**Kick-off: ducted FPV quadcopter for teaching workshops and clubs**

Teaching workshops want a quadcopter that pupils can build, fly by live video (FPV) and crash without anyone meeting a bare propeller. We will supply a ducted craft of the 250 mm class, measured diagonally between rotor axes.

The clubs have desktop filament printers with 250 mm square beds, hand tools and a soldering iron. They must be able to reproduce any structural part that breaks, and change a damaged corner without soldering.

Targets:
- Volume: 25 craft a year. Parts and materials: 400 euros a craft, including its share of any tooling.
- Ready to fly, it fits a locker space of 400 x 400 x 180 mm.
- Mass: 1.2 kg at most, with battery.
- Supply: the clubs' four-cell packs, 14.8 V, 1,800 mAh, about 195 g, 35 x 30 mm in section and 90 to 105 mm long, with XT60 plugs.
- Thrust: 9.5 N a rotor for 5 s, and twice the craft's weight continuously.
- Hover: 5 minutes on one pack.
- Blades cannot be touched from the side.
- Loads: 50 N upward where any one corner meets the ground, 50 N rearward on the camera's lens, 20 N downward on the battery.
- Use: sports halls and hard courts, in the dry. Without its battery it may lie in a parked car at 60 °C.
- It takes the clubs' flight controllers, 36 mm square with 4 mm holes on a 30.5 mm square, and sends to their 5.8 GHz goggles.

We have a general prototype shop with milling, turning, sheet metal work, laser cutting, vacuum forming and several kinds of 3D printing. Outside suppliers do moulding, casting, circuit boards and plating, and we buy from the hobby and fastener trades.

The designer's answer:

**1. What 1.2 kg asks of each rotor**

At the mass limit the craft weighs 11.8 N, so each rotor hovers at 2.9 N and must hold 5.9 N for twice the weight. The other cases are 9.5 N in bursts, 50 N up into one corner, 50 N back on the lens and 20 N down on the pack.

**2. The ducts are the frame**

Rotors on a 250 mm diagonal stand 250/√2 = 176.8 mm apart. One alternative is a plate with four arms and a ring guard on each. It loses because the rings are needed anyway and already almost touch; arms would only add mass. A one-piece frame would be 353 mm wide and miss the 250 mm bed. So four separate ducts are joined at their seams, with a small floor between them.

**3. The largest propeller that leaves a duct wall**

Each rotor has 88.4 mm to the middle of a seam. A 7 inch propeller needs 88.9 mm. A 5 inch one fits easily, but ideal hover power goes as 1/diameter: 20% more.

A 6 inch propeller has a 76.2 mm radius. The remaining 12.2 mm holds a 2.2 mm tip gap, an 8.4 mm inlet radius, a 1.2 mm outer edge and half of a 0.8 mm seam. The blades turn about 27 mm up in the 40 mm duct, in its straight throat. Five spokes under three blades mean that no two blades cross spoke centres together.

**4. Direct drive by a 2206 motor**

The propeller is estimated to take 0.125 N m for 9 N, and torque rises with thrust.

| Case | Torque needed | Motor gives |
|---|---|---|
| 5.9 N, steady | 0.125 x 5.9/9 = 0.082 N m | 0.095 N m |
| 9.5 N, burst | 0.125 x 9.5/9 = 0.132 N m | 0.13 N m at the 25 A limit, on a fresh pack |

A reducer has nothing to add. The rotor's pull passes through a shaft clip to the lower of two 3 x 8 mm bearings. Clockwise motors have left-hand studs, so every propeller nut tightens in flight.

**5. One printed duct, four times**

We could mould the ducts and let clubs print only spares. But each 1,000 euros of tooling adds 40 euros to each of the first year's 25 craft, a tenth of the cost aim. We print them all.

PLA softens near 60 °C, which a parked car reaches and a hot motor passes, so the material is ABS. Each seam takes two lugs from each duct, high against low. One shape therefore fits all four corners. It measures about 202 mm over its lugs.

The wall is hollow, with 1.3 mm skins. Four spokes are 4.6 mm wide and 13.6 mm deep. The fifth is a 16 mm arch, which hides the speed controller and its leads.

If five spokes share a 50 N landing, each sees 10 N x 64 mm = 640 N mm. The round-backed section has a modulus of about 124 mm³, so that is 5.2 MPa, along the layers. The arch is weakest at its outer tie notch: 575/76 = 7.6 MPa. The foot under each motor ends in a solid 6 mm round: 50/28 = 1.8 MPa.

**6. Seams that clamp plastic, not metal**

Each seam has two bought M3 x 37 aluminium standoffs. They stand 0.6 mm down in pockets and end 0.6 mm short of the upper joiner, so the screws squeeze the lugs. If standoff and plastic were flush, the metal would take the clamping.

A screw tightened 0.15 N m past its drag gives about 0.15/(0.2 x 0.003) = 250 N. The upper joiners also wrap both lips. Their skirts stop at 31 mm, above the blade tips.

**7. A pack hung under a raised floor**

A pack above the floor would fill the bay that the electronics need. Underneath, 38 mm feet leave little height. The floor therefore rises between the ducts, and the pack lies 3 mm up in a 107 x 37 mm recess, under a 1 mm rubber pad. Strap and guard clear the ground by 38 - 1 - 30 - 1.2 = 5.8 mm.

The pack sits 14 mm behind centre. Its 195 x 14 = 2,730 g mm helps to balance the camera and antenna in front.

**8. A nose behind the ducts' front line**

The lens ends 1 mm behind the front of the ducts, so a flat wall meets them first. A post can still hit the lens. The camera bracket has a 6.8 mm web, whose middle lies 16 mm above the lens axis: 50 x 16 = 800 N mm, or about 6 MPa beside its window. The lower front joiner is a separate piece, so it can be reprinted without the floor.

**9. A hundred amperes in a small bay**

Four controllers limited to 25 A, plus about 0.5 A for the rest, make just over 100 A. An XT60 takes 120 A in bursts and 60 A steadily, so the flight controller cuts the sum to 60 A after 5 s.

The distribution board is four-layer FR4 with 2 oz copper. A mated XT30 stands 14 mm high, but the flight controller lies only 11.5 mm above the board. The sockets therefore stand out on side tabs.

Leads are 12 AWG from the pack, 18 AWG to the controllers and 20 AWG to the motors. A tie under the floor stops a pull on the battery leads from reaching the board. Camera and antenna leads run in the front seam. The canopy carries the satellite receiver and its compass well above the power board.

**Bought parts**

Motors, propellers, controllers, radio and video equipment, pack, connectors, standoffs, screws, strap and ties.

**Making**

- Ducts: ABS, standing on the exit edge, in 0.3 mm layers to shorten a long print.
- Feet: ABS, disc down.
- Upper joiners, floor and camera bracket: ABS, printed solid because they are clamped or bent.
- Chin, post sleeves and battery guard: ABS.
- Floor: laid on the bed's diagonal, 191 mm square; straight, it would need 265 mm.
- Canopy: ABS, deck down, with a wall two beads thick.
- Battery pad: laser-cut rubber sheet.
- Distribution board: from a board maker; sockets and battery leads are soldered on the bench.

**Assembly and service**

1. Set the floor on a block. Fit board posts, video transmitter, radio, pad and open strap, then the power board.
2. Build each duct aside with motor, foot and speed controller.
3. Slide in one front duct, lay the front leads along it, slide in the other, and fit chin, nose and front joiner.
4. Slide in the rear ducts and close each seam with its sleeve, standoffs and joiner.
5. Plug in the controllers, fit the flight controller, then connect and close the canopy.
6. Fit antenna, propellers, pack and guard.

To change a corner, remove the canopy, unplug the controller, open two seams and slide the duct out.

**Check against the brief**

- 250 mm class: met, 88.4 x 2√2 = 250 mm.
- Size: met, 353 x 353 x 162 mm in 400 x 400 x 180 mm.
- Mass: estimated at about 1.0 kg; to be weighed.
- Packs: met for both lengths by the 107 mm recess. The burst draws 100/1.8 = 56C, so the clubs have to be asked for their packs' rating. The guard is 105 mm long: one of 90 mm would leave 7.5 mm bare at each end of the longer pack, and a dented cell can burn.
- Burst thrust, twice the weight and 5 minutes: to be tested. Only a fresh pack is expected to give 9.5 N; for 14.8 V, motor and propeller need a better match within 25 A. About 6 N a rotor is expected at 60 A. At 14 A in hover, 80% of 1.8 Ah lasts 6.2 minutes.
- Side contact with blades: met, they turn 27 mm up inside a 40 mm wall. The ducts are open above and below, so hands stay away until the pack is unplugged. Pupils will forget that, so the flight controller is to be set to stop the rotors by itself after a landing or a crash, and only the radio's arming switch starts them again. Finger-proof grilles would guard more, but they cost thrust, and the burst leaves no torque to spare. This risk stays open: the buyer has to say whether the stop is enough, or grilles and stronger motors must come.
- Landing and nose loads: calculated stresses reach 7.6 MPa, against about 40 for ABS. But the spokes won't share evenly, and the lugs that carry a corner have still to be worked out; then to be tested. Battery load: to be tested.
- 60 °C: ABS softens only near 100 °C, but it creeps under the screws; to be tested. Retighten them after the first flights.
- Club printing and corner change without soldering: met for the printed structure: no piece takes up more than 202 mm of the 250 mm bed, and a corner's leads unplug.
- Flight controller pattern: met, 30.5 mm, with grommets for the 4 mm holes. Goggles: met, 5.8 GHz.
- Volume: 25 craft a year need 100 ducts, about two a week, which one printer can make.
- Cost: not costed; the parts list has to be priced against 400 euros before release. Printing without moulds, one duct for all corners and stock standoffs serve it.

Trade-offs:
- With 5.8 mm under the pack, the craft needs firm, level ground. Feet 20 mm longer would make it 182 mm tall.
- The pack has no fuse or switch, since an opened circuit would drop the craft. Pulling the plug is the only disconnect. A dead short stops the motors anyway, so the red lead needs a fuse beside the craft's plug that carries the 100 A burst and opens only in such a short. Its rating has to be worked out from the pack's short-circuit current.

The model that follows has no fuse yet, and the automatic stop has still to be set and tried. I won't release the craft to the clubs until both are done.

design.py (build123d, millimetres) builds the pieces and their assembly, and ends with product, the parts list, where each made piece names the folder of its shop programs. Its other words: bodies: what moves as one, the first standing still; joins: how the copies of a body hold; joints: a tree, each at 0 in the pose drawn; flexible: thin and springy; cables: drawn only; order: each copy with the way it comes from, and how far; show: about six seconds of the product at work; in_place: wound, tied or threaded where it sits; yearly: how many are made in a year; spec: the ratings, loads, sizes and flows of such a product; drives: what moves each axis; balances: it walks, flies, swims or balances. Part 1 of 2:

FILE: design.py
"""A printed, ducted FPV quadcopter. The nose points to -y; +x is the craft's left side."""

import math

from build123d import *


# ---- Layout
HALF_SPAN = 88.4  # centre to a motor along x and y: a 250 diagonal
FRAME_Z = 38  # underside of the shrouds
INNER_POST, OUTER_POST, SOCKET_AT = -24.4, 37, 23.1  # along a seam, outward from where two shrouds are closest
POST_LENGTH, POST_FLATS = 37, 4.5  # M3 x 37 hexagon standoff
POST_SINK, POST_BORE = 0.6, 5.6  # it stands in a pocket and ends short of the joiner, so its screws squeeze the lugs
INNER_TURN = math.degrees(math.atan(-INNER_POST / HALF_SPAN))  # an inner standoff turns a flat to its high lug's thinnest wall
M3, M3_CLEAR, HEAD_CLEAR = 3, 3.4, 6.6
PRINT_GAP, LEAD_IN = 0.3, 0.5

# ---- Shroud
DUCT_DEPTH, DUCT_R, LIP_R, LIP_ROUND, LIP_NOSE = 40, 78.4, 88, 8.4, 1.2
THROAT_Z, EXIT_R, TAIL_R, WAIST_R = 20, 81, 84.8, 86
DUCT_SKIN, ROOF_PITCH = 1.3, 3  # the wall is hollow
HUB_D, HUB_HEIGHT = 33, 14
CUP_D, PAD, PAD_HOLE = 30, 3.4, 8  # a millimetre round the spinning bell
SEAT_D, SEAT = 27.3, 1.5  # centres the motor's base
VENT_R, VENT_ARC, VENT_CORNER = (7, 14), 38, 1  # the motor's air leaves through pad and foot, under each slot of its base
SPOKES, SPOKE_WIDTH, SPOKE_HEIGHT, SPOKE_BLEND = 5, 4.6, 13.6, 2.5
ARCH_WIDTH, ARCH_WALL = 16, 1.6  # the wide spoke is an arch, open below
NOTCH_AT, NOTCH_WIDTH, NOTCH_DEPTH = (34, 54, 74), 3.4, 2.5
LEAD_SLOT, ESC_RIB = 8, 1.6
LOW_LUG, LUG_R, LUG_REACH, POST_POCKET = 4.9, 7.5, 6, 4.8  # every lug ends on a whole layer
KNUCKLE_Z, KNUCKLE_R = 19, 4.3  # the two inner lugs of a seam meet like a hinge's knuckles
SLEEVE_D, SLEEVE_LENGTH = 10, 27  # fills the height between the two outer lugs
SOCKET_RELIEF, RELIEF_DEPTH = 10, 14

# ---- Foot
FIN, FIN_TIP, FIN_WAIST, FIN_BLEND = 3, 3, 12, 3
FIN_RELIEF = 2  # under each vent
FLANGE_D, FLANGE = 6.9, 0.5  # of the motor's screws
FOOT_DISC_D, FOOT_DISC = 32, 1.6  # with the pad, it leaves 3 of an M3 x 8 for the motor's base

# ---- Joiners and bottom plate
JOINER_SKIN, SKIRT_DEPTH, SKIRT_IN, SKIRT_OUT = 1.4, 10.4, 16, 22.5  # the last two in degrees of the shroud
EAR_R, EAR_SINK = 7, 1
SOCKET_HOLE = 6.7  # prints as the 6.5 that an SMA jack needs
LIP_GAP = 0.1  # the joiner bears on the lugs; its skirts spring by what a print strays
PLATE, PLATE_EDGE_R, RIM, RIM_REACH = 4, 83.6, 4.4, 50  # the lower joiners, and the rim that the shrouds' exit edges stand on
PLATE_BEVEL = 2.4  # keeps the plate's lower edge out of the ducts' flared exits
FLOOR, KEY_REACH, KEY_PLAY = 4, 2.5, 0.2  # the floor lies up between the shrouds, and the battery up under it
RECESS_PLAY = 1  # round the battery
LONG_PACK = 105  # the recess and the guard also take the usual 1800 mAh pack, 105 x 35 x 30
GRIP_SIZE, GRIP_CORNER, GRIP_PAD, KEY_HOLE = (56, 26), 3, 1, 2.5  # the last passes a 2 mm key
FLOOR_VENT, RAIL_SIZE = (12, 14), (2.6, 18, 2.4)  # the video transmitter stands on two rails over its vent
GUARD_WALL, GUARD_SIDE, GUARD_CORNER = 1.3, 8, 3
STACK_SINK = 1.8  # the heads over the battery lie inside the floor
CHIN_DEPTH, CHIN_EDGE_R, CHIN_IN = 12, 80, 20  # the last in degrees of the shroud
CHIN_REACH, CHIN_NOSE, CHIN_WALL = 49, 28, 2

# ---- Canopy: height, reach of the points, their radius, and distance of the hollow flanks from the centre
CANOPY_ROWS = [(0, 69.5, 6, 40), (13, 66, 5.5, 38), (26, 59.5, 5, 35.5), (39, 53, 4, 33), (52, 50.5, 3.5, 31.5)]
CANOPY_TAB, FLUTE_D = 1.4, 6.6
CANOPY_WALL, DECK, ROOM_REACH = 1.4, 3, 57
WINDOW_X, WINDOW_WIDTH, WINDOW_Z, WINDOW_HEIGHT, WINDOW_BACK = 38.5, 19.5, 5.6, 9, 3
CHEEK_REACH, CHEEK_HEIGHT, CHEEK_LEAN = 67.5, 30, 17
DECK_HOLE_AT, DECK_HOLE_D, DECK_BLEND = 33, 5, 1.2

# ---- Camera and its bracket, measured forward from the front standoff and up from the shrouds' underside
FRAME_FRONT, FRAME_THICK, FRAME_WIDTH, FRAME_FOOT, FRAME_TOP, FRAME_CORNER = 30.5, 10, 40.5, 3.5, 32, 4
WEB_TOP, WEB = 30, 6.8
PILOT_D, PILOT_DEPTH = 1.8, 6.5
WEB_WINDOW = [(0, -9), (-12, -16.5), (12, -16.5)]
CAMERA_SIZE, CAMERA_Z, CAMERA_SETBACK = 25, 10.5, 2
CAMERA_DEPTH, CAMERA_FLANGE = 13, 1.6
CAMERA_SCREWS = [(x, z) for x in (-16.5, 16.5) for z in (7.5, 19)]
CAMERA_NOSE, LENS_D, LENS_CAP_D, LENS_LENGTH = 6, 14, 16, 15.5
LENS_THREAD_D, LENS_THREAD = 12, 7  # M12 x 0.5 lens mount

# ---- Motor 2206, heights from the underside of its base
MOTOR_D, MOTOR_BASE, BELL_Z, BELL_TOP, PROP_SEAT, BELL_BORE = 27.9, 3.5, 6, 18.5, 20, 25.9
MOTOR_HOLES = [(r * math.cos(math.radians(a)), r * math.sin(math.radians(a))) for r, a in ((9.5, 45), (8, 135), (9.5, 225), (8, 315))]  # 16 x 19 cross
MOTOR_VENTS = (90, 180, 270)  # bearings of the slots in its base; the leads leave at 0
STATOR_D, STATOR_HEIGHT, STATOR_Z, STATOR_BORE, TEETH, TOOTH = 22, 6, 7, 10, 12, 1.5
MAGNETS, MAGNET_ARC, AIR_GAP = 14, 21, 0.25
SHAFT_D, BEARING_D, BEARING_WIDTH, BEARING_Z, RACE_D = 3, 8, 3, (1.5, 11.5), 5  # MR83ZZ
CLIP_D, CLIP, CLIP_GROOVE = 6, 0.6, 2.3
COLLAR_D, COLLAR_Z = 7.5, 16
STUD_D, STUD_LENGTH, STUD_THREAD = 5, 13, 7.5  # M5 propeller shaft

# ---- Propeller 6 x 4.5, three blades: radius, chord, thickness, blade angle
PROP_R, PROP_HUB_D, PROP_HUB, BLADE_Z = 76.2, 13.5, 7.5, 4
BLADE_ROWS = [(4, 8, 3, 30), (14, 12, 2.4, 31), (26, 15.5, 1.9, 29), (40, 16, 1.6, 24.5), (54, 14.5, 1.3, 18.5), (66, 11.5, 1.1, 15.5), (73, 7.5, 0.9, 14), (PROP_R - 0.1, 3, 0.7, 13.5)]
NUT_D, NUT_HEIGHT, NUT_THREAD = 11, 13.5, 7
# Anticlockwise from the front left: name, sense seen from above (1 is anticlockwise), bearing of one blade
ROTORS = [("front left", -1, 55.5), ("rear left", 1, 55.5), ("rear right", -1, 64), ("front right", 1, 92)]

# ---- Electrics in and under the bay
BOARD, BOARD_THICK, BOARD_HOLES, BOARD_HOLE_D, BOARD_CORNER = 36, 1.6, 30.5, 3.2, 2.5  # the 30.5 mm flight controller pattern
TAB_WIDTH, TAB_FRONT, TAB_REAR, TAB_SIDE = 25, 32, 29, 33  # the board's sockets stand on four tabs, clear of the flight controller
SUPPLY_PAD = (6.5, -7.5)  # plus; minus is its mirror image
LEAD_D, LEAD_HATCH, HATCH_Y, HATCH_ROUND, LEAD_TIE_Y = 4.5, (18, 16), -16.5, 2, -28  # 12 AWG silicone wire; an XT60 passes the hatch
XT30_AT, XT30_SIZE, XT30_PITCH = (29, 6.2), (5.2, 10.2), 5  # rear left; the others mirror its place
XT30_BASE, XT30_NOSE, XT30_PLUG, XT30_WALL, XT30_KEY, XT30_GRIP = 4, 6, 10, 0.7, 1.5, 0.02
XT30_PIN, XT30_HOLE = (1.5, 2.6), 1.8  # diameter and length
RAIL_SOCKET, VIDEO_SOCKET, JST_PITCH, JST_HEIGHT = (0, 24.5), (8, -26.5), 1.25, 4.2  # JST GH: 5 V and the pack's voltage at the rear, 12 V in front
SOCKET_HEIGHT, SIGNAL_SOCKET_Y = 3, -8
ARMING_SOCKET_X = 8  # on the flight controller's front edge, for the video transmitter's control wire
STACK_POST, STACK_SPACER, STACK_FLATS, SPACER_STUD = 12, 10, 5, 6
DAMPER_D, DAMPER_WAIST, DAMPER_FLANGE = 6, 4, 1.5
ESC_SIZE, ESC_Z, ESC_PLAY = (27, 12, 5), 2, 0.4  # it stands proud of the notches, so its tie presses it into the arch
BULLET_D, BULLET_LENGTH, BULLET_PITCH = 3, 10, 3.1  # a 2 mm bullet socket in its sleeve
MODULE_WIDTH, MODULE_HEIGHT, VTX_LENGTH, VTX_Y, RADIO_LENGTH, RADIO_Y = 20, 7, 22, -42, 19, 44.5
VTX_SOCKETS, VTX_GROOVES, VTX_GROOVE = (-5, 5), 6, (1.6, 2)  # across its front end, for the supply and the camera; its heat sink's grooves, width and depth
BATTERY_SIZE, BATTERY_Y = (90, 35, 30), 14  # set back, to balance the camera
STRAP_WIDTH, STRAP, STRAP_SLOT, STRAP_TAIL, BUCKLE_Z = 20, 1.2, (21.5, 3), 24, 25  # the last above the battery's underside
SMALL_TIE, LARGE_TIE = (2.5, 1), (4.6, 1.1)  # width, thickness
SMALL_HEAD, LARGE_HEAD = (4.5, 3.6, 4.5), (7, 5.5, 7.5)
PLUG_AT, PLUG_SIZE, PLUG_PITCH, CONTACT_D, PIN_D = (20, -28, 16), (8, 15.6, 8), 7.2, 4.3, 3.5  # XT60
BALANCE_SIZE, BALANCE_PITCH, BALANCE_X = (7.5, 4.2, 13.2), 2.5, 22  # JST XH, five ways

# ---- Satellite receiver and video antenna
GPS_SIZE, GPS_CORNER, GPS_RIM, GPS_DOME, GPS_SEAT, GPS_TIE_AT, GPS_EDGE = (43, 41), 4, 2, 5.5, 2.5, 25, 1.2
TUBE_ABOVE, TUBE_BELOW = 10, 24  # the tube holds the radio antenna's 31 mm element
SMA_D, SMA_FLATS, SMA_LENGTH, SMA_NUT, SMA_PLUG = 6.35, 8, 13, 1.6, 7  # SMA, 1/4-36; 6.5 of the jack stand above its nut, and IEC 61169-15 asks 5.54
SMA_THREAD = 5.4  # what a mated plug covers of the jack
SMA_WASHER = (9.4, 6.5, 0.5)  # toothed, under the joiner, so the jack stays still when the antenna is screwed on
FEED_D, LOBE_D, LOBE_WIRE, CAP_WALL = 2.4, 17, 0.8, 1
STEM_D, STEM_LENGTH, CAP_D, CAP_HEIGHT = 5.6, 44.5, 44, 28
CAP_ENDS, CAP_BELLY, CAP_ROUND = (31, 38), 17, 4  # the barrel's diameters below and above, and the height of its widest
DIMPLE_D, DIMPLE_AT = 3, (20.6, 6)  # a ball's dent: radius and height of its centre

# ---- Heights that follow
JOINER_TOP = DUCT_DEPTH + JOINER_SKIN
CANOPY_Z = FRAME_Z + JOINER_TOP
CANOPY_HEIGHT = CANOPY_ROWS[-1][0]
DECK_Z = CANOPY_Z + CANOPY_HEIGHT
LENS_Y = CAMERA_SETBACK - FRAME_FRONT - CAMERA_NOSE
FLOOR_Z = FRAME_Z + FLOOR
VTX_Z = FLOOR_Z + RAIL_SIZE[2]
BOARD_Z = FLOOR_Z + STACK_POST
BOARD_TOP = BOARD_Z + BOARD_THICK
CONTROLLER_Z = BOARD_TOP + STACK_SPACER + DAMPER_FLANGE
JACK_Z = POST_LENGTH - SMA_WASHER[2]
SLEEVE_TOP = LOW_LUG + SLEEVE_LENGTH
BATTERY_Z = FRAME_Z - GRIP_PAD - BATTERY_SIZE[2]
GUARD_WIDTH = BATTERY_SIZE[1] + 2 * GUARD_WALL
GRIP_Y = BATTERY_Y - 2
GRIP_HOLES = [(side * BOARD_HOLES / 2, BOARD_HOLES / 2 - GRIP_Y) for side in (-1, 1)]
BALANCE_AT = (BALANCE_X, BATTERY_Y + (BATTERY_SIZE[1] + BALANCE_SIZE[1]) / 2, BATTERY_Z + BATTERY_SIZE[2] / 2)
ON_BED = (Align.CENTER, Align.CENTER, Align.MIN)
HANGING = (Align.CENTER, Align.CENTER, Align.MAX)


def polar(r, degrees):
    return Vector(r * math.cos(math.radians(degrees)), r * math.sin(math.radians(degrees)))


def hexagon(flats, rotation=0):
    with BuildSketch() as sketch:
        RegularPolygon(flats / 2, 6, major_radius=False, rotation=rotation)
    return sketch.sketch


def lead_in(d):
    """The chamfer at the mouth of a bore that opens upward at z = 0."""
    with BuildPart() as cone:
        Cone(d / 2 - LEAD_IN, d / 2 + LEAD_IN, 2 * LEAD_IN, align=HANGING)
    return cone.part


def post_lead_in(rotation):
    """The same for a standoff's hexagon pocket."""
    with BuildPart() as funnel:
        loft([Pos(0, 0, -LEAD_IN) * hexagon(POST_POCKET, rotation), hexagon(POST_POCKET + 2 * LEAD_IN, rotation)])
    return funnel.part


def motor_vents():
    """Three windows between the motor's screws."""
    with BuildSketch() as window:
        Circle(VENT_R[1])
        Circle(VENT_R[0], mode=Mode.SUBTRACT)
        Polygon((0, 0), polar(CUP_D, -VENT_ARC / 2), polar(CUP_D, VENT_ARC / 2), align=None, mode=Mode.INTERSECT)
        fillet([v for v in window.vertices() if abs(v.Y) > 0.1], VENT_CORNER)
    with BuildSketch() as vents:
        with Locations([Rot(0, 0, bearing) for bearing in MOTOR_VENTS]):
            add(window.sketch)
    return vents.sketch


def duct_section():
    """The shroud's wall in the XZ plane: a round inlet lip, a straight throat and a flared exit."""
    crest, nose = (DUCT_R + LIP_ROUND, DUCT_DEPTH), (LIP_R, DUCT_DEPTH - LIP_NOSE)
    with BuildSketch(Plane.XZ) as section:
        with BuildLine():
            Line((EXIT_R, 0), (TAIL_R, 0))
            ThreePointArc((TAIL_R, 0), (WAIST_R, THROAT_Z), nose)
            RadiusArc(nose, crest, -LIP_NOSE)
            RadiusArc(crest, (DUCT_R, DUCT_DEPTH - LIP_ROUND), -LIP_ROUND)
            Line((DUCT_R, DUCT_DEPTH - LIP_ROUND), (DUCT_R, THROAT_Z))
            TangentArc((DUCT_R, THROAT_Z), (EXIT_R, 0), tangent=(0, -1))
        make_face()
    return section.sketch


def duct_room():
    """What a neighbour must keep out of: a shroud, its bore and the printing gap round it."""
    with BuildPart() as room:
        with BuildSketch(Plane.XZ):
            with BuildLine():
                wall = ThreePointArc((TAIL_R + PRINT_GAP, 0), (WAIST_R + PRINT_GAP, THROAT_Z), (LIP_R + PRINT_GAP, DUCT_DEPTH - LIP_NOSE))
                Polyline(wall @ 1, (0, DUCT_DEPTH - LIP_NOSE), (0, 0), wall @ 0)
            make_face()
        revolve(axis=Axis.Z)
    return room.part


def duct_chambers():
    """The hollow inside the wall, under a pitched roof that prints unsupported, between bulkheads."""
    throat, shoulder = DUCT_R + DUCT_SKIN, DUCT_DEPTH - LIP_ROUND
    eaves = Vector(LIP_R - DUCT_SKIN - 0.6, DUCT_DEPTH - 2 * DUCT_SKIN - ROOF_PITCH)
    with BuildPart() as chambers:
        with BuildSketch(Plane.XZ):
            with BuildLine():
                flare = TangentArc((throat, THROAT_Z), (EXIT_R + DUCT_SKIN - 0.3, DUCT_SKIN), tangent=(0, -1))
                outer = ThreePointArc((TAIL_R - DUCT_SKIN, DUCT_SKIN), (WAIST_R - DUCT_SKIN, THROAT_Z), eaves)
                lip = JernArc((throat, shoulder), (0, 1), LIP_ROUND - DUCT_SKIN, -40)
                Line(flare @ 1, outer @ 0)
                Polyline(eaves, eaves + Vector(-ROOF_PITCH, ROOF_PITCH + 0.5), lip @ 1)
                Line(lip @ 0, flare @ 0)
            make_face()
        revolve(axis=Axis.Z)
        with BuildSketch():
            with PolarLocations(TAIL_R, SPOKES):
                Rectangle(2 * LIP_ROUND, SPOKE_WIDTH)
            for side in (1, -1):
                with Locations(Rot(0, 0, side * 45)):
                    with Locations((HALF_SPAN, side * SOCKET_AT)):
                        Circle(SOCKET_RELIEF / 2 + DUCT_SKIN)
                    with Locations((TAIL_R, side * INNER_POST), (TAIL_R, side * OUTER_POST)):
                        Rectangle(3 * LIP_ROUND, 2 * DUCT_SKIN)
        extrude(amount=DUCT_DEPTH, mode=Mode.SUBTRACT)
        extrude(arch(ARCH_WIDTH + 1, SPOKE_HEIGHT + 0.5, 0), amount=LIP_R, mode=Mode.SUBTRACT)
    return chambers.part


def arch(width, top, bottom):
    """A round-backed section across a spoke."""
    with BuildSketch(Plane.YZ) as section:
        with BuildLine():
            back = ThreePointArc((width / 2, top - width / 2), (0, top), (-width / 2, top - width / 2))
            Polyline(back @ 1, (-width / 2, bottom), (width / 2, bottom), back @ 0)
        make_face()
    return section.sketch


def shroud_wheel():
    """Wall, hub and five spokes with their blends; the wide spoke points along +X."""
    over = 2 * SPOKE_BLEND
    with BuildPart() as spider:
        with Locations((0, 0, -over)):
            Cylinder(HUB_D / 2, HUB_HEIGHT + 2 * over, align=ON_BED)
        for k in range(SPOKES):
            section = arch(SPOKE_WIDTH if k else ARCH_WIDTH, SPOKE_HEIGHT, -over)
            extrude(section.rotate(Axis.Z, k * 360 / SPOKES), amount=TAIL_R - 1)
        roots = [e for e in spider.edges() if abs(math.hypot(*tuple(e @ 0.5)[:2]) - HUB_D / 2) < 0.01 and -over < (e @ 0.5).Z < HUB_HEIGHT]
        fillet([e for e in roots if e.bounding_box().max.Z < HUB_HEIGHT], SPOKE_BLEND)
        split(bisect_by=Plane.XY.offset(HUB_HEIGHT), keep=Keep.BOTTOM)
        split(bisect_by=Plane.XY, keep=Keep.TOP)
    with BuildPart() as wheel:
        revolve(duct_section(), Axis.Z)
        wall = wheel.part
        add(spider.part)
        fillet([e for e in new_edges(wall, spider.part, combined=wheel.part) if (e @ 0.5).Z > 0.1], SPOKE_BLEND)
    return wheel.part


def shroud_lugs(side):
    """Two lugs that reach into a seam (side 1 or -1), one high and one low; the neighbour's lie the other way round."""
    outer, inner = Vector(HALF_SPAN, side * OUTER_POST), Vector(HALF_SPAN, side * INNER_POST)
    outer_z, outer_top = (0, LOW_LUG) if side > 0 else (SLEEVE_TOP, POST_LENGTH)
    inner_z, inner_top = (KNUCKLE_Z, POST_LENGTH) if side > 0 else (0, KNUCKLE_Z)
    with BuildPart() as lugs:
        with BuildSketch(Plane.XY.offset(inner_z)):
            with Locations(inner):
                if side > 0:
                    Rectangle(3 * LUG_R, 2 * LUG_REACH)
                else:
                    # The low knuckle's round nose leaves a way for wires along the neighbour's wall
                    Circle(KNUCKLE_R)
                    Rectangle(2 * LUG_R, 2 * KNUCKLE_R, align=(Align.MAX, Align.CENTER))
        extrude(amount=inner_top - inner_z)
        if side < 0:
            chamfer(lugs.faces().sort_by(Axis.Z)[-1].edges(), PRINT_GAP)
        with BuildSketch(Plane.XY.offset(outer_z)):
            with Locations(outer):
                Circle(LUG_R)
                with Locations((0, -side * LUG_REACH / 4)):
                    Rectangle(4 * LUG_R, 2 * LUG_REACH)
            fillet([v for v in vertices() if abs(v.X - HALF_SPAN) < LUG_R and abs(v.Y) > OUTER_POST], LUG_R / 2)
        extrude(amount=outer_top - outer_z)
        Cylinder(TAIL_R - 1, DUCT_DEPTH, align=ON_BED, mode=Mode.SUBTRACT)
        with Locations((2 * HALF_SPAN, 0)):
            add(duct_room(), mode=Mode.SUBTRACT)
        for post, top, turn in ((outer, outer_top, 90), (inner, inner_top, 90 + INNER_TURN)):
            extrude(Pos(post) * hexagon(POST_POCKET, turn), amount=DUCT_DEPTH, mode=Mode.SUBTRACT)
            with Locations((post.X, post.Y, top)):
                add(post_lead_in(turn), mode=Mode.SUBTRACT)
    return lugs.part.rotate(Axis.Z, side * 45)


def make_shroud():
    with BuildPart() as shroud:
        add(shroud_wheel())
        add([shroud_lugs(1), shroud_lugs(-1)])
        add(duct_chambers(), mode=Mode.SUBTRACT)
        # The motor stands in a cup
        with Locations((0, 0, PAD)):
            Cylinder(SEAT_D / 2, SEAT, align=ON_BED, mode=Mode.SUBTRACT)
        with Locations((0, 0, PAD + SEAT)):
            Cylinder(CUP_D / 2, HUB_HEIGHT, align=ON_BED, mode=Mode.SUBTRACT)
            add(lead_in(SEAT_D), mode=Mode.SUBTRACT)
        with Locations((0, 0, HUB_HEIGHT)):
            add(lead_in(CUP_D), mode=Mode.SUBTRACT)
        with BuildSketch():
            Circle(PAD_HOLE / 2)
            with Locations(MOTOR_HOLES):
                Circle(M3_CLEAR / 2)
            add(motor_vents())
        extrude(amount=PAD + SEAT, mode=Mode.SUBTRACT)
        # The wide spoke hides the speed controller and leads its wires through the wall
        channel = ARCH_WIDTH - 2 * ARCH_WALL
        extrude(Pos(HUB_D / 2, 0, 0) * arch(channel, SPOKE_HEIGHT - ARCH_WALL, -1), amount=LIP_R - HUB_D / 2, mode=Mode.SUBTRACT)
        extrude(Pos(SEAT_D / 2 - 1, 0, 0) * arch(LEAD_SLOT, SPOKE_HEIGHT - 2 * ARCH_WALL, PAD), amount=5.5, mode=Mode.SUBTRACT)
        # Four ribs place the speed controller over its tie
        with Locations((NOTCH_AT[1], 0)), GridLocations(ESC_SIZE[0] + ESC_RIB + 2 * ESC_PLAY, channel - ESC_RIB / 2, 2, 2):
            Box(ESC_RIB, 1.5 * ESC_RIB, SPOKE_HEIGHT - ARCH_WIDTH / 4 - 1, align=ON_BED)
        with Locations([(x, 0) for x in NOTCH_AT]):
            Box(NOTCH_WIDTH, ARCH_WIDTH + 2, NOTCH_DEPTH, align=ON_BED, mode=Mode.SUBTRACT)
        # Room in each seam for an antenna socket
        with BuildSketch(Plane.XY.offset(DUCT_DEPTH)):
            with Locations([Vector(HALF_SPAN, side * SOCKET_AT).rotate(Axis.Z, side * 45) for side in (1, -1)]):
                Circle(SOCKET_RELIEF / 2)
        extrude(amount=-RELIEF_DEPTH, mode=Mode.SUBTRACT)
    return shroud.part


def make_foot():
    """Two crossed fins, blended into each other, under a disc that the motor's screws hold."""
    with BuildPart() as foot:
        with BuildSketch(Plane.XY.offset(-FOOT_DISC)) as cross:
            Rectangle(FOOT_DISC_D, FIN)
            Rectangle(FIN, FOOT_DISC_D)
            fillet(cross.vertices().sort_by_distance((0, 0, 0))[:4], FIN_BLEND)
        extrude(amount=FOOT_DISC - FRAME_Z)
        with BuildSketch(Plane.XZ):
            with BuildLine():
                edge = ThreePointArc((FOOT_DISC_D / 2 - 0.2, -FOOT_DISC), (FIN_WAIST, -FRAME_Z / 2), (FIN_TIP, -FRAME_Z))
                Polyline(edge @ 1, (0, -FRAME_Z), (0, -FOOT_DISC), edge @ 0)
            make_face()
        revolve(axis=Axis.Z, mode=Mode.INTERSECT)
        with BuildSketch():
            Circle(FOOT_DISC_D / 2)
            with Locations(MOTOR_HOLES):
                Circle(M3_CLEAR / 2, mode=Mode.SUBTRACT)
        extrude(amount=-FOOT_DISC)
        extrude(motor_vents(), amount=-FOOT_DISC - FIN_RELIEF, mode=Mode.SUBTRACT)
    return foot.part


def make_post_sleeve():
    """Passes an outer standoff's squeeze from the high lug to the low one."""
    with BuildPart() as sleeve:
        Cylinder(SLEEVE_D / 2, SLEEVE_LENGTH, align=ON_BED)
        Hole(POST_BORE / 2)
        chamfer(sleeve.edges().filter_by(GeomType.CIRCLE), PRINT_GAP)
    return sleeve.part


def skirt_plan(reach, inward):
    """The part of a seam between two radial cuts of each shroud; X runs outward along the seam."""
    inner, outer = (Vector(0, HALF_SPAN) + polar(reach, a - 90) for a in (-inward, SKIRT_OUT))
    near, far = (Vector(0, HALF_SPAN) + polar(LIP_R + 1, a - 90) for a in (-inward, SKIRT_OUT))
    half = [near, inner, outer, far]
    with BuildSketch() as plan:
        Polygon(*[(p.X, -p.Y) for p in half], *[(p.X, p.Y) for p in half[::-1]], align=None)
    return plan.sketch


def make_upper_joiner():
    """Wraps the lips of two shrouds; its origin is where they are closest, at their underside."""
    crest, spring = DUCT_R + LIP_ROUND, DUCT_DEPTH - LIP_ROUND
    back = LIP_ROUND + JOINER_SKIN + LIP_GAP
    with BuildPart() as air:
        # The bore in front of a skirt
        with BuildSketch(Plane.XZ):
            with Locations((0, spring - 1)):
                Rectangle(crest, 2 * back, align=Align.MIN)
            with Locations((crest, spring)):
                Circle(back, mode=Mode.SUBTRACT)
        # The lip behind it
        with BuildSketch(Plane.XZ):
            with Locations((crest, spring)):
                Circle(LIP_ROUND + LIP_GAP)
            with Locations((LIP_R + PRINT_GAP, DUCT_DEPTH)):
                Rectangle(2 * back, 2 * back, align=Align.MAX, mode=Mode.INTERSECT)
        revolve(axis=Axis.Z)
    with BuildPart() as joiner:
        with BuildSketch(Plane.XY.offset(JOINER_TOP)):
            add(skirt_plan(DUCT_R - 2 * JOINER_SKIN, SKIRT_IN))
        extrude(amount=-SKIRT_DEPTH)
        with BuildSketch(Plane.XY.offset(POST_LENGTH)):
            with Locations(((INNER_POST + OUTER_POST) / 2, 0)):
                SlotCenterToCenter(OUTER_POST - INNER_POST, 2 * EAR_R)
        extrude(amount=JOINER_TOP - POST_LENGTH)
        with Locations((0, HALF_SPAN), (0, -HALF_SPAN)):
            add(air.part, mode=Mode.SUBTRACT)
        # The seam stays open under the ears and where it is too narrow to print
        with BuildSketch(Plane.XY.offset(POST_LENGTH)):
            Rectangle(4 * OUTER_POST, 4 * EAR_R)
            with Locations((0, HALF_SPAN), (0, -HALF_SPAN)):
                Circle(crest, mode=Mode.SUBTRACT)
        extrude(amount=-SKIRT_DEPTH, mode=Mode.SUBTRACT)
        with Locations((0, 0, DUCT_DEPTH)):
            Box(4 * EAR_R, EAR_R, SKIRT_DEPTH, align=HANGING, mode=Mode.SUBTRACT)
        with Locations((SOCKET_AT, 0, POST_LENGTH)):
            Cylinder(SOCKET_RELIEF / 2 - PRINT_GAP, DUCT_DEPTH - POST_LENGTH, align=ON_BED)
        with Locations((SOCKET_AT, 0, JOINER_TOP)):
            Hole(SOCKET_HOLE / 2)
        with Locations((INNER_POST, 0, JOINER_TOP)):
            Hole(M3_CLEAR / 2)
        with Locations((OUTER_POST, 0, JOINER_TOP)):
            CounterBoreHole(M3_CLEAR / 2, HEAD_CLEAR / 2, EAR_SINK)
    return joiner.part


def make_bottom_plate():
    """The bay's floor, which places and clocks the shrouds, with the rear and side lower joiners. It lies on the printer's diagonal: the nose is at 225 degrees."""
    inner, outer = HALF_SPAN + INNER_POST, HALF_SPAN + OUTER_POST
    floor_reach, floor_edge = inner - KNUCKLE_R - PRINT_GAP, TAIL_R + PRINT_GAP
    plan = Plane.XY.rotated((0, 0, -45))
    with BuildSketch() as middle:
        Rectangle(2 * RIM_REACH, 2 * RIM_REACH)
        with GridLocations(2 * HALF_SPAN, 2 * HALF_SPAN, 2, 2):
            Circle(PLATE_EDGE_R + RIM, mode=Mode.SUBTRACT)
    with BuildSketch() as key:
        Rectangle(4 * KEY_REACH, ARCH_WIDTH - 2 * ARCH_WALL - 2 * KEY_PLAY, align=(Align.MAX, Align.CENTER))
        chamfer(key.vertices().group_by(Axis.X)[-1], 2 * LEAD_IN)
    with BuildPart() as plate:
        # Under the shrouds: three arms, a tab for the chin and a rim, with a recess across them for the battery
        with BuildSketch(plan):
            Rectangle(2 * inner, 2 * inner)
            SlotCenterToCenter(2 * outer, 2 * EAR_R)
            with Locations((0, (outer - inner) / 2)):
                SlotCenterToCenter(outer + inner, 2 * EAR_R, rotation=90)
            with GridLocations(2 * HALF_SPAN, 2 * HALF_SPAN, 2, 2):
                Circle(PLATE_EDGE_R, mode=Mode.SUBTRACT)
            add(middle.sketch, mode=Mode.SUBTRACT)
            with Locations((0, BATTERY_Y)):
                Rectangle(LONG_PACK + 2 * RECESS_PLAY, BATTERY_SIZE[1] + 2 * RECESS_PLAY, mode=Mode.SUBTRACT)
        extrude(amount=-PLATE)
        with Locations(plan.offset(-PLATE)), GridLocations(2 * HALF_SPAN, 2 * HALF_SPAN, 2, 2):
            Cone(PLATE_EDGE_R + PLATE_BEVEL, PLATE_EDGE_R + PLATE_BEVEL - PLATE, PLATE, align=ON_BED, mode=Mode.SUBTRACT)
        # Between the shrouds: each stops against a flank of the floor, with a key in its wide spoke
        with BuildSketch(plan):
            Rectangle(2 * floor_reach, 2 * floor_reach)
            with GridLocations(2 * HALF_SPAN, 2 * HALF_SPAN, 2, 2):
                Circle(floor_edge, mode=Mode.SUBTRACT)
            with PolarLocations(HALF_SPAN * math.sqrt(2) - floor_edge + KEY_REACH, 4, 45):
                add(key.sketch)
        extrude(amount=FLOOR)
        with Locations(plan.offset(FLOOR)), Locations((0, VTX_Y)), GridLocations(FLOOR_VENT[0] + RAIL_SIZE[0] + 1, 1, 2, 1):
            Box(*RAIL_SIZE, align=ON_BED)
        # A pocket and a screw hole for each standoff
        for reach, count in ((inner, 4), (outer, 3)):
            with Locations(plan), PolarLocations(reach, count, 0, 90 * count):
                CounterBoreHole(M3_CLEAR / 2, POST_BORE / 2, POST_SINK)
        with BuildSketch(plan):
            with GridLocations(BOARD_HOLES, BOARD_HOLES, 2, 2):
                Circle(HEAD_CLEAR / 2)
        extrude(amount=STACK_SINK, mode=Mode.SUBTRACT)
        with BuildSketch(plan):
            with GridLocations(BOARD_HOLES, BOARD_HOLES, 2, 2):
                Circle(M3_CLEAR / 2)
            with Locations((0, BATTERY_Y)), GridLocations(1, BATTERY_SIZE[1] + STRAP_SLOT[1] - 2 * PRINT_GAP, 1, 2):
                RectangleRounded(*STRAP_SLOT, 0.6)
            with Locations((0, VTX_Y), (0, RADIO_Y)), GridLocations(MODULE_WIDTH + SMALL_TIE[1], 1, 2, 1):
                Rectangle(SMALL_TIE[1] + 1, NOTCH_WIDTH)
            with Locations((0, LEAD_TIE_Y)), GridLocations(2 * LEAD_D + SMALL_TIE[1], 1, 2, 1):
                Rectangle(SMALL_TIE[1] + 1, NOTCH_WIDTH)
            # The bay's air leaves under the video transmitter
            with Locations((0, VTX_Y)):
                RectangleRounded(*FLOOR_VENT, HATCH_ROUND)
        extrude(amount=FLOOR, mode=Mode.SUBTRACT)
        # The battery's leads bend out through a hatch
        with BuildSketch(plan):
            with Locations((0, HATCH_Y)):
                RectangleRounded(*LEAD_HATCH, HATCH_ROUND)
        extrude(amount=FLOOR, mode=Mode.SUBTRACT)
        fillet(plate.edges(Select.LAST).group_by(Axis.Z)[0], 1)
    return plate.part


def make_battery_pad():
    """Rubber that keeps the battery from sliding in its strap. It covers the heads of two screws, which a key reaches through it."""
    with BuildPart() as pad:
        with BuildSketch():
            RectangleRounded(*GRIP_SIZE, GRIP_CORNER)
            with Locations(GRIP_HOLES):
                Circle(KEY_HOLE / 2, mode=Mode.SUBTRACT)
        extrude(amount=GRIP_PAD)
    return pad.part


def make_battery_guard():
    """A shallow tray that keeps stones off the cells. The strap lies in a gap in its sole and draws up its sides."""
    with BuildPart() as guard:
        with BuildSketch(Plane.XZ) as side:
            with Locations((0, -STRAP)):
                Rectangle(LONG_PACK, GUARD_SIDE, align=(Align.CENTER, Align.MIN))
            fillet(side.vertices().group_by(Axis.Y)[-1], GUARD_CORNER)
            Rectangle(STRAP_SLOT[0], STRAP, align=(Align.CENTER, Align.MAX), mode=Mode.SUBTRACT)
        extrude(amount=GUARD_WIDTH / 2, both=True)
        Box(LONG_PACK, BATTERY_SIZE[1], GUARD_SIDE, align=ON_BED, mode=Mode.SUBTRACT)
    return guard.part


def make_chin():
    """The deep lower joiner of the front seam; X runs forward, and z = 0 is the shrouds' underside."""
    with BuildPart() as chin:
        with BuildSketch() as plan:
            add(skirt_plan(CHIN_EDGE_R - 3, CHIN_IN))
            with Locations((INNER_POST, 0)):
                Circle(EAR_R + CHIN_WALL)
            with Locations((CHIN_REACH, 0)):
                Rectangle(CHIN_REACH - SOCKET_AT, CHIN_NOSE, align=(Align.MAX, Align.CENTER))
            with Locations((0, HALF_SPAN), (0, -HALF_SPAN)):
                Circle(CHIN_EDGE_R, mode=Mode.SUBTRACT)
            fillet(plan.vertices().group_by(Axis.X)[-1], 3)
            fillet(plan.vertices().filter_by(lambda v: v.X < 0).sort_by(lambda v: abs(v.Y))[-2:], 2)
        extrude(amount=-CHIN_DEPTH)
        chamfer(chin.faces().sort_by(Axis.Z)[0].edges(), 0.6)
        # A recess for the floor's tab, and a pocket to save weight
        with BuildSketch():
            with Locations((INNER_POST - EAR_R, 0)):
                SlotCenterToCenter(2 * EAR_R, 2 * (EAR_R + PRINT_GAP))
            with Locations((INNER_POST + PRINT_GAP, 0)):
                Rectangle(4 * EAR_R, 6 * EAR_R, align=(Align.MAX, Align.CENTER))
        extrude(amount=-PLATE, mode=Mode.SUBTRACT)
        with BuildSketch():
            with Locations(((INNER_POST + OUTER_POST) / 2, 0)):
                SlotOverall(OUTER_POST - INNER_POST - 3 * EAR_R, 2 * (HALF_SPAN - CHIN_EDGE_R - CHIN_WALL))
        extrude(amount=CHIN_WALL - CHIN_DEPTH, mode=Mode.SUBTRACT)
        for x, grip in ((INNER_POST, PLATE + CHIN_WALL), (OUTER_POST, PLATE)):
            with Locations(Location((x, 0, -CHIN_DEPTH), (180, 0, 0))):
                CounterBoreHole(M3_CLEAR / 2, HEAD_CLEAR / 2, CHIN_DEPTH - grip)
        with Locations((OUTER_POST, 0)):
            Hole(POST_BORE / 2, POST_SINK)
    return chin.part


def star(z, reach, point_r, flank, wall=0.0):
    """A section of the canopy: four round points joined by hollow flanks. With wall, the room inside it."""
    a, k = reach - point_r, flank - point_r
    c = (k * k - a * a) / (2 * math.sqrt(2) * k - 2 * a)  # a flank's centre lies at (c, c)
    flank_r = c * math.sqrt(2) - flank + wall
    if wall:
        reach = min(reach - 2 * wall, ROOM_REACH)
        point_r = ((c - reach) ** 2 + c * c - flank_r**2) / (2 * (flank_r - c + reach))
    centre = Vector(reach - point_r, 0)
    p = centre + (Vector(c, c) - centre).normalized() * point_r
    with BuildSketch(Plane.XY.offset(z)) as section:
        with BuildLine():
            for turn in range(0, 360, 90):
                ThreePointArc(*[v.rotate(Axis.Z, turn) for v in (Vector(p.X, -p.Y), Vector(reach, 0), p)])
                ThreePointArc(*[v.rotate(Axis.Z, turn) for v in (p, polar(flank - wall, 45), Vector(p.Y, p.X))])
        make_face()
    return section.sketch


def gps_seat(top):
    """The satellite receiver's bevelled underside, which lies in the deck."""
    with BuildPart() as seat:
        with BuildSketch(Plane.XY.offset(top)):
            RectangleRounded(*GPS_SIZE, GPS_CORNER)
        extrude(amount=-GPS_SEAT, taper=40)
    return seat.part


def make_canopy():
    with BuildPart() as room:
        loft([star(*row, CANOPY_WALL) for row in CANOPY_ROWS])
        split(bisect_by=Plane.XY.offset(CANOPY_HEIGHT - DECK), keep=Keep.BOTTOM)
        # The air inlet's sleeve in the left point; its roof slopes at 45 degrees to print unsupported
        sleeve, run = WINDOW_HEIGHT + 2 * CANOPY_WALL, ROOM_REACH - WINDOW_X + 2 * CANOPY_WALL
        with BuildSketch(Plane.XZ):
            with Locations((WINDOW_X - CANOPY_WALL, WINDOW_Z - CANOPY_WALL)):
                Polygon((0, 0), (run, 0), (run, sleeve + run), (0, sleeve), align=None)
        extrude(amount=ROOM_REACH / 2, both=True, mode=Mode.SUBTRACT)
    with BuildPart() as blunt:
        # A flute's cheeks end in flats as wide as a bead
        with BuildSketch(Plane.XZ):
            with Locations((CHEEK_REACH, CANOPY_TAB)):
                Polygon((0, 0), (FLUTE_D, 0), (FLUTE_D, CHEEK_HEIGHT), (-CHEEK_HEIGHT * math.tan(math.radians(CHEEK_LEAN)), CHEEK_HEIGHT), align=None)
        extrude(amount=FLUTE_D, both=True)
    with BuildPart() as canopy:
        loft([star(*row) for row in CANOPY_ROWS])
        fillet(canopy.faces().sort_by(Axis.Z)[-1].edges(), DECK_BLEND)
        add(room.part, mode=Mode.SUBTRACT)
        # Air inlet, which turns into the bay behind its cheek
        with Locations((WINDOW_X, WINDOW_BACK, WINDOW_Z)):
            Box(WINDOW_WIDTH, ROOM_REACH, WINDOW_HEIGHT, align=(Align.MIN, Align.MAX, Align.MIN), mode=Mode.SUBTRACT)
            Box(4 * CANOPY_WALL, 2 * WINDOW_BACK, WINDOW_HEIGHT, align=(Align.CENTER, Align.MAX, Align.MIN), mode=Mode.SUBTRACT)
        # A flute and a screw hole in each point
        with BuildSketch(Plane.XY.offset(CANOPY_TAB)):
            with PolarLocations(HALF_SPAN + INNER_POST + FLUTE_D / 2, 4):
                SlotCenterToCenter(FLUTE_D, FLUTE_D)
        extrude(amount=CANOPY_HEIGHT, mode=Mode.SUBTRACT)
        with PolarLocations(HALF_SPAN + INNER_POST, 4):
            Hole(M3_CLEAR / 2)
        with PolarLocations(0, 4):
            add(blunt.part, mode=Mode.SUBTRACT)
        # The deck: a seat for the satellite receiver, slots for its tie, two holes for radio antennas
        add(gps_seat(CANOPY_HEIGHT), mode=Mode.SUBTRACT)
        with BuildSketch(Plane.XY.offset(CANOPY_HEIGHT)):
            RectangleRounded(*[side - GPS_CORNER for side in GPS_SIZE], GPS_CORNER / 2)
            with GridLocations(1, 2 * GPS_TIE_AT + LARGE_TIE[1], 1, 2):
                Rectangle(LARGE_TIE[0] + 1, LARGE_TIE[1] + 0.8)
            with GridLocations(2 * DECK_HOLE_AT, 1, 2, 1):
                Circle(DECK_HOLE_D / 2)
        extrude(amount=-DECK, mode=Mode.SUBTRACT)
    return canopy.part


def make_camera_bracket():
    """A frame for the camera on a web that fills the front seam. Its sleeve is squeezed between the lugs; its origin is on the front standoff's axis."""
    frame_back = FRAME_THICK - FRAME_FRONT
    with BuildPart() as bracket:
        with BuildSketch(Plane.XY.offset(WEB_TOP)):
            Polygon((-FRAME_WIDTH / 2 + 1, frame_back), (FRAME_WIDTH / 2 - 1, frame_back), (FRAME_WIDTH / 2 - 1, 0), (-FRAME_WIDTH / 2 + 1, 0), align=None)
            with BuildSketch(mode=Mode.SUBTRACT):
                Polygon(*WEB_WINDOW, align=None)
                fillet(vertices(), 1)
        extrude(amount=-WEB)
        with Locations((0, 0, LOW_LUG)):
            Cylinder(SLEEVE_D / 2, SLEEVE_LENGTH, align=ON_BED)
        with Locations((HALF_SPAN, OUTER_POST), (-HALF_SPAN, OUTER_POST)):
            add(duct_room(), mode=Mode.SUBTRACT)
        with BuildSketch(Plane.XZ.offset(-frame_back)) as frame:
            with Locations((0, FRAME_FOOT)):
                Rectangle(FRAME_WIDTH, FRAME_TOP - FRAME_FOOT, align=(Align.CENTER, Align.MIN))
            fillet(frame.vertices().group_by(Axis.Y)[-1], FRAME_CORNER)
            with Locations((0, CAMERA_Z)):
                Rectangle(CAMERA_SIZE + 2 * PRINT_GAP, CAMERA_SIZE + 2 * PRINT_GAP, mode=Mode.SUBTRACT)
        extrude(amount=FRAME_THICK)
        chamfer(bracket.faces().sort_by(Axis.Y)[0].edges(), 0.5)
        extrude(hexagon(POST_POCKET, 90), amount=POST_LENGTH, mode=Mode.SUBTRACT)
        with Locations((0, 0, SLEEVE_TOP)):
            add(post_lead_in(90), mode=Mode.SUBTRACT)
        # Pilot holes for the camera's thread-forming screws
        with BuildSketch(Plane.XZ.offset(-frame_back)):
            with Locations(CAMERA_SCREWS):
                Circle(PILOT_D / 2)
        extrude(amount=PILOT_DEPTH, mode=Mode.SUBTRACT)
    return bracket.part


def make_distribution_board():
    """The bare board."""
    with BuildPart() as board:
        with BuildSketch() as outline:
            Rectangle(BOARD, BOARD)
            Rectangle(2 * TAB_SIDE, TAB_WIDTH)
            with Locations((0, -TAB_FRONT)):
                Rectangle(TAB_WIDTH, TAB_FRONT + TAB_REAR, align=(Align.CENTER, Align.MIN))
            fillet(outline.vertices(), BOARD_CORNER)
            with GridLocations(BOARD_HOLES, BOARD_HOLES, 2, 2):
                Circle(BOARD_HOLE_D / 2, mode=Mode.SUBTRACT)
            with GridLocations(2 * XT30_AT[0], 2 * XT30_AT[1], 2, 2), GridLocations(1, XT30_PITCH, 1, 2):
                Circle(XT30_HOLE / 2, mode=Mode.SUBTRACT)
        extrude(amount=BOARD_THICK)
    return board.part


# ---- Bought: the motor


def revolved(*points):
    with BuildPart() as piece:
        with BuildSketch(Plane.XZ):
            Polygon(*points, align=None)
        revolve(axis=Axis.Z)
    return piece.part


def ring(outside, inside, height):
    with BuildPart() as piece:
        with BuildSketch():
            Circle(outside / 2)
            Circle(inside / 2, mode=Mode.SUBTRACT)
        extrude(amount=height)
    return piece.part


def make_motor_base():
    with BuildPart() as base:
        with BuildSketch():
            Circle(MOTOR_D / 2 - 0.5)
            with Locations([Rot(0, 0, bearing) * Pos(9.5, 0) for bearing in MOTOR_VENTS]):
                SlotOverall(5.5, 4, rotation=90, mode=Mode.SUBTRACT)
            with Locations(MOTOR_HOLES):
                Circle(M3 / 2, mode=Mode.SUBTRACT)
        extrude(amount=MOTOR_BASE)
        Cylinder(STATOR_BORE / 2 + 0.6, STATOR_Z, align=ON_BED)
        Cylinder(STATOR_BORE / 2, BEARING_Z[1] + BEARING_WIDTH, align=ON_BED)
        Hole(BEARING_D / 2 - 0.6)
        Cylinder(BEARING_D / 2, BEARING_Z[0] + BEARING_WIDTH, align=ON_BED, mode=Mode.SUBTRACT)
        with Locations((0, 0, BEARING_Z[1])):
            Cylinder(BEARING_D / 2, BEARING_WIDTH, align=ON_BED, mode=Mode.SUBTRACT)
    return base.part


def make_motor_stator():
    """The stack of laminations: a yoke, twelve teeth and their shoes."""
    with BuildPart() as stator:
        with BuildSketch():
            Circle(STATOR_D / 2)
            Circle(STATOR_D / 2 - 0.7, mode=Mode.SUBTRACT)
            with PolarLocations(STATOR_D / 2, TEETH, 180 / TEETH):
                Rectangle(2, 1.2, mode=Mode.SUBTRACT)
            with PolarLocations(STATOR_D / 2 - 0.4, TEETH):
                Rectangle(5, TOOTH, align=(Align.MAX, Align.CENTER))
            Circle(STATOR_BORE / 2 + 1.2)
            Circle(STATOR_BORE / 2, mode=Mode.SUBTRACT)
        extrude(amount=STATOR_HEIGHT)
    return stator.part


def make_motor_winding():
    """Twelve coils, and the ring of wire that links them under the stack."""
    first, last, end_turn = STATOR_BORE / 2 + 1.4, STATOR_D / 2 - 1, 1.8
    with BuildPart() as coil:
        for r in (first, last):
            with BuildSketch(Plane.YZ.offset(r)):
                with Locations((0, STATOR_HEIGHT / 2)):
                    SlotOverall(STATOR_HEIGHT + 2 * end_turn, r / 2.2, rotation=90)
        loft()
        Box(STATOR_D, TOOTH, STATOR_HEIGHT, align=ON_BED, mode=Mode.SUBTRACT)
    with BuildPart() as winding:
        with PolarLocations(0, TEETH):
            add(coil.part)
        with Locations((0, 0, -end_turn - 0.4)):
            add(ring(2 * last - 1, 2 * last - 4, 1))
    return winding.part


def make_motor_bell():
    r, hub = MOTOR_D / 2, 5
    with BuildPart() as bell:
        add(revolved((r, BELL_Z), (r, BELL_TOP - 3), (r - 1.7, BELL_TOP), (hub + 1, BELL_TOP), (hub + 1, PROP_SEAT), (STUD_D / 2, PROP_SEAT), (STUD_D / 2, COLLAR_Z),
                     (hub - 0.5, COLLAR_Z), (hub, BELL_TOP - 1.5), (r - 2.5, BELL_TOP - 1.5), (BELL_BORE / 2, BELL_TOP - 3.5), (BELL_BORE / 2, BELL_Z)))
        with BuildSketch(Plane.XY.offset(BELL_TOP)):
            with PolarLocations(9, 6, 30):
                SlotOverall(6.5, 4.4, rotation=90)
        extrude(amount=-2, mode=Mode.SUBTRACT)
    return bell.part


def make_motor_magnet():
    with BuildPart() as magnet:
        with BuildSketch(Plane.XZ):
            with Locations((BELL_BORE / 2, STATOR_HEIGHT / 2)):
                Rectangle((BELL_BORE - STATOR_D) / 2 - AIR_GAP, STATOR_HEIGHT + 1, align=(Align.MAX, Align.CENTER))
        revolve(axis=Axis.Z, revolution_arc=MAGNET_ARC)
    return magnet.part


def make_motor_shaft():
    """A groove for the clip, a collar under the bell, and the propeller's stud."""
    r, groove, shoulder, top = SHAFT_D / 2, BEARING_Z[0] - CLIP, BEARING_Z[1] + BEARING_WIDTH, PROP_SEAT + STUD_LENGTH
    return revolved((0, 0.2), (r, 0.2), (r, groove), (CLIP_GROOVE / 2, groove), (CLIP_GROOVE / 2, BEARING_Z[0]), (r, BEARING_Z[0]), (r, shoulder),
                    (RACE_D / 2 - 0.4, shoulder), (COLLAR_D / 2, shoulder + 0.5), (COLLAR_D / 2, COLLAR_Z), (STUD_D / 2, COLLAR_Z),
                    (STUD_D / 2, top - 0.5), (STUD_D / 2 - 0.5, top), (0, top))


def make_left_hand_shaft():
    """The shaft of a clockwise motor; it differs in its thread alone."""
    return make_motor_shaft()


def make_motor_clip():
    with BuildPart() as clip:
        add(ring(CLIP_D, CLIP_GROOVE, CLIP))
        Box(CLIP_D, CLIP_GROOVE - 0.4, CLIP, align=(Align.MIN, Align.CENTER, Align.MIN), mode=Mode.SUBTRACT)
    return clip.part


def make_bearing_outer():
    return ring(BEARING_D, RACE_D + 0.1, BEARING_WIDTH)


def make_bearing_inner():
    return ring(RACE_D, SHAFT_D, BEARING_WIDTH)

# ---- Bought: propellers


def make_propeller_ccw():
    """Three blades whose leading edges rise toward the sense of turning."""
    with BuildPart() as blade:
        for r, chord, thick, angle in BLADE_ROWS:
            with BuildSketch(Plane.YZ.offset(r).shift_origin((r, 0, BLADE_Z)).rotated((angle, 0, 0))):
                with BuildLine():
                    Spline((-chord / 2, 0), (0, 0.75 * thick), (0.35 * chord, 0.55 * thick), (chord / 2, 0))
                    Spline((chord / 2, 0), (0.35 * chord, -0.3 * thick), (0, -0.25 * thick), (-chord / 2, 0))
                make_face()
        loft()
    with BuildPart() as prop:
        Cylinder(PROP_HUB_D / 2, PROP_HUB, align=ON_BED)
        with PolarLocations(0, 3):
            add(blade.part)
        Hole(STUD_D / 2 + 0.05)
    return prop.part


def make_propeller_cw():
    with BuildPart() as prop:
        add(mirror(make_propeller_ccw(), Plane.XZ, mode=Mode.PRIVATE))
    return prop.part


def make_propeller_nut():
    """A bullet nut with a cross hole for a tommy bar."""
    with BuildPart() as nut:
        with BuildSketch(Plane.XZ):
            with BuildLine():
                Polyline((0, NUT_HEIGHT), (0, NUT_THREAD), (STUD_D / 2, NUT_THREAD), (STUD_D / 2, 0), (NUT_D / 2, 0), (NUT_D / 2, 1.2), (NUT_D / 2 - 0.7, 2))
                flank = RadiusArc((NUT_D / 2 - 0.7, 2), (2.8, NUT_HEIGHT - 2.2), -60)
                TangentArc(flank @ 1, (0, NUT_HEIGHT), tangent=flank % 1)
            make_face()
        revolve(axis=Axis.Z)
        with Locations((0, 0, NUT_THREAD + 2.3)):
            Cylinder(0.9, NUT_D, rotation=(0, 90, 0), mode=Mode.SUBTRACT)
    return nut.part


# ---- Bought: electrics


def make_speed_controller():
    """A board and the capacitor that lies on it, in shrink sleeve, with a bullet socket for each of the motor's leads."""
    r = (SPOKE_HEIGHT - ARCH_WALL - ESC_Z - ESC_SIZE[2] + 1.5) / 2
    with BuildPart() as esc:
        Box(*ESC_SIZE, align=ON_BED)
        fillet(esc.edges().filter_by(Axis.X), 1.2)
        with Locations((2, 0, ESC_SIZE[2] - 1.5 + r)):
            Cylinder(r, 12, rotation=(0, 90, 0))
        with BuildSketch(Plane.YZ.offset(-ESC_SIZE[0] / 2)):
            with Locations((0, ESC_SIZE[2] / 2)), GridLocations(BULLET_PITCH, 1, 3, 1):
                Circle(BULLET_D / 2)
        extrude(amount=-BULLET_LENGTH)
    return esc.part


def xt30(inset=0):
    """The section of an XT30; two chamfers key it at its minus end, toward -Y."""
    with BuildSketch() as section:
        Rectangle(*[side - 2 * inset for side in XT30_SIZE])
        chamfer(section.vertices().group_by(Axis.Y)[0], XT30_KEY - inset / 2)
    return section.sketch


def make_board_socket():
    with BuildPart() as socket:
        extrude(xt30(), amount=XT30_BASE)
        extrude(xt30(XT30_WALL), amount=XT30_BASE + XT30_NOSE)
        chamfer(socket.faces().sort_by(Axis.Z)[-1].edges(), PRINT_GAP)
        with GridLocations(1, XT30_PITCH, 1, 2):
            Cylinder(XT30_PIN[0] / 2, XT30_PIN[1], align=HANGING)
    return socket.part


def make_controller_plug():
    with BuildPart() as plug:
        extrude(xt30(), amount=XT30_PLUG)
        extrude(xt30(XT30_WALL + XT30_GRIP), amount=XT30_NOSE, mode=Mode.SUBTRACT)
    return plug.part


def make_flight_controller():
    with BuildPart() as controller:
        with BuildSketch():
            RectangleRounded(BOARD, BOARD, BOARD_CORNER)
            with GridLocations(BOARD_HOLES, BOARD_HOLES, 2, 2):
                Circle(DAMPER_WAIST / 2, mode=Mode.SUBTRACT)
        extrude(amount=BOARD_THICK)
        top = Plane.XY.offset(BOARD_THICK)
        # Processor, motion sensor, barometer and memory
        for at, size in (((-3, 4), (7, 7, 1.4)), ((0, -4), (4, 4, 1)), ((7, -5), (3, 5, 1)), ((6.5, 5), (5, 5, 1.6))):
            with Locations(top), Locations(at):
                Box(*size, align=ON_BED)
        # On each edge a socket for a speed controller; between them the satellite receiver's, the supply's, the radio's and USB
        with Locations(top), PolarLocations(BOARD / 2 - 2, 4):
            Box(4, 7.5, SOCKET_HEIGHT, align=ON_BED)
            with Locations((0, SIGNAL_SOCKET_Y)):
                Box(4, 5, SOCKET_HEIGHT, align=ON_BED)
        # Beside the USB, the video transmitter's
        with Locations(top), Locations((ARMING_SOCKET_X, 2 - BOARD / 2)):
            Box(5, 4, SOCKET_HEIGHT, align=ON_BED)
    return controller.part


def make_controller_damper():
    """A soft grommet in each of the flight controller's holes keeps the rotors' shake from its gyroscopes; z = 0 is the board's underside."""
    flange, waist, top = DAMPER_D / 2, DAMPER_WAIST / 2, BOARD_THICK + DAMPER_FLANGE
    return revolved((M3 / 2, -DAMPER_FLANGE), (flange, -DAMPER_FLANGE), (flange, 0), (waist, 0), (waist, BOARD_THICK), (flange, BOARD_THICK), (flange, top), (M3 / 2, top))


def make_video_transmitter():
    """A board under a finned heat sink, with its sockets at the front end."""
    with BuildPart() as vtx:
        Box(MODULE_WIDTH, VTX_LENGTH, MODULE_HEIGHT - SOCKET_HEIGHT, align=ON_BED)
        with Locations((0, VTX_LENGTH / 2)):
            Box(MODULE_WIDTH, VTX_LENGTH - 6, MODULE_HEIGHT, align=(Align.CENTER, Align.MAX, Align.MIN))
        with Locations((0, 0, MODULE_HEIGHT)), GridLocations(2 * VTX_GROOVE[0], 1, VTX_GROOVES, 1):
            Box(VTX_GROOVE[0], VTX_LENGTH, VTX_GROOVE[1], align=HANGING, mode=Mode.SUBTRACT)
        with Locations([(x, 2 - VTX_LENGTH / 2) for x in VTX_SOCKETS]):
            Box(5.5, 3, MODULE_HEIGHT, align=ON_BED)
    return vtx.part


def make_radio_receiver():
    """A board in a sleeve."""
    with BuildPart() as radio:
        Box(MODULE_WIDTH, RADIO_LENGTH, MODULE_HEIGHT, align=ON_BED)
        fillet(radio.edges().filter_by(Axis.X), 1)
    return radio.part


def gps_dome_r():
    return ((GPS_SIZE[1] / 2) ** 2 + GPS_DOME**2) / (2 * GPS_DOME)


def make_satellite_receiver():
    with BuildPart() as gps:
        with BuildSketch():
            RectangleRounded(*GPS_SIZE, GPS_CORNER)
        extrude(amount=GPS_RIM + GPS_DOME + 1)
        # Its lid is domed more lengthwise than across
        with BuildSketch(Plane.YZ):
            with Locations((0, GPS_RIM + GPS_DOME - gps_dome_r())):
                Circle(gps_dome_r())
            split(bisect_by=Plane.XZ.offset(gps_dome_r() / 2), keep=Keep.BOTTOM)
        revolve(axis=Axis((0, 0, -2.5 * gps_dome_r()), (0, 1, 0)), mode=Mode.INTERSECT)
        fillet([e for e in gps.edges() if e.bounding_box().min.Z > 0.1], GPS_EDGE)
        add(gps_seat(0))
    return gps.part


def make_camera():
    """The case with its rear flange; it stands in the bracket's coordinates."""
    front = Plane.XZ.offset(FRAME_FRONT - CAMERA_SETBACK)
    with BuildPart() as camera:
        with BuildSketch(front):
            with Locations((0, CAMERA_Z)):
                RectangleRounded(CAMERA_SIZE, CAMERA_SIZE, 2)
        extrude(amount=-CAMERA_DEPTH)
        # The domed nose that carries the lens
        with BuildSketch(Plane.XY.offset(CAMERA_Z)):
            with BuildLine():
                dome = RadiusArc((CAMERA_SIZE / 2 - 1, front.origin.Y), (LENS_D / 2, front.origin.Y - CAMERA_NOSE), CAMERA_NOSE + 1)
                Polyline(dome @ 1, (0, front.origin.Y - CAMERA_NOSE), (0, front.origin.Y), dome @ 0)
            make_face()
        revolve(axis=Axis((0, 0, CAMERA_Z), (0, 1, 0)))
        with Locations(front.offset(CAMERA_NOSE)), Locations((0, CAMERA_Z)):
            Hole(LENS_THREAD_D / 2, LENS_THREAD + 3)
        with BuildSketch(Plane.XZ.offset(FRAME_FRONT - FRAME_THICK)):
            with Locations((0, (CAMERA_SCREWS[0][1] + CAMERA_SCREWS[1][1]) / 2)):
                RectangleRounded(FRAME_WIDTH - 1.5, 17, 2)
            with Locations(CAMERA_SCREWS):
                Circle(1.2, mode=Mode.SUBTRACT)
        extrude(amount=-CAMERA_FLANGE)
    return camera.part


def make_lens():
    """An M12 lens along z from the camera's nose."""
    length = LENS_LENGTH
    with BuildPart() as lens:
        add(revolved((0, -LENS_THREAD), (LENS_THREAD_D / 2, -LENS_THREAD), (LENS_THREAD_D / 2, 0), (LENS_D / 2, 0), (LENS_D / 2, 3), (LENS_CAP_D / 2, 3), (LENS_CAP_D / 2, 6), (LENS_D / 2 - 1, 6), (LENS_D / 2 - 1, length - 6.5),
                     (LENS_CAP_D / 2, length - 6.5), (LENS_CAP_D / 2, length - 0.5), (LENS_CAP_D / 2 - 0.5, length), (0, length)))
        with Locations((0, 0, 3)), PolarLocations(LENS_CAP_D / 2, 20):
            Box(1, 1, 3, align=ON_BED, mode=Mode.SUBTRACT)
    return lens.part


def make_antenna_socket():
    """A bulkhead jack; z = 0 is the face of its flange."""
    with BuildPart() as jack:
        extrude(hexagon(SMA_FLATS), amount=-2)
        Cylinder(SMA_D / 2, SMA_LENGTH, align=ON_BED)
        Cylinder(2, 9, align=HANGING)
    return jack.part


def hex_tube(flats, bore, length, rotation=0):
    with BuildPart() as piece:
        extrude(hexagon(flats, rotation), amount=length)
        Hole(bore / 2)
    return piece.part


def make_socket_nut():
    return hex_tube(SMA_FLATS, SMA_D, SMA_NUT)


def make_socket_washer():
    with BuildPart() as washer:
        add(ring(*SMA_WASHER))
        with PolarLocations(SMA_WASHER[1] / 2, 10):
            Box(1.2, 0.8, SMA_WASHER[2], align=ON_BED, mode=Mode.SUBTRACT)
    return washer.part


def make_antenna_plug():
    with BuildPart() as plug:
        extrude(hexagon(SMA_FLATS), amount=SMA_PLUG)
        Cylinder(SMA_D / 2, SMA_THREAD, align=ON_BED, mode=Mode.SUBTRACT)
    return plug.part


def make_antenna_stem():
    return revolved((0, 0), (STEM_D / 2 + 1, 0), (STEM_D / 2 + 1, 5), (STEM_D / 2, 9), (STEM_D / 2, STEM_LENGTH), (0, STEM_LENGTH))
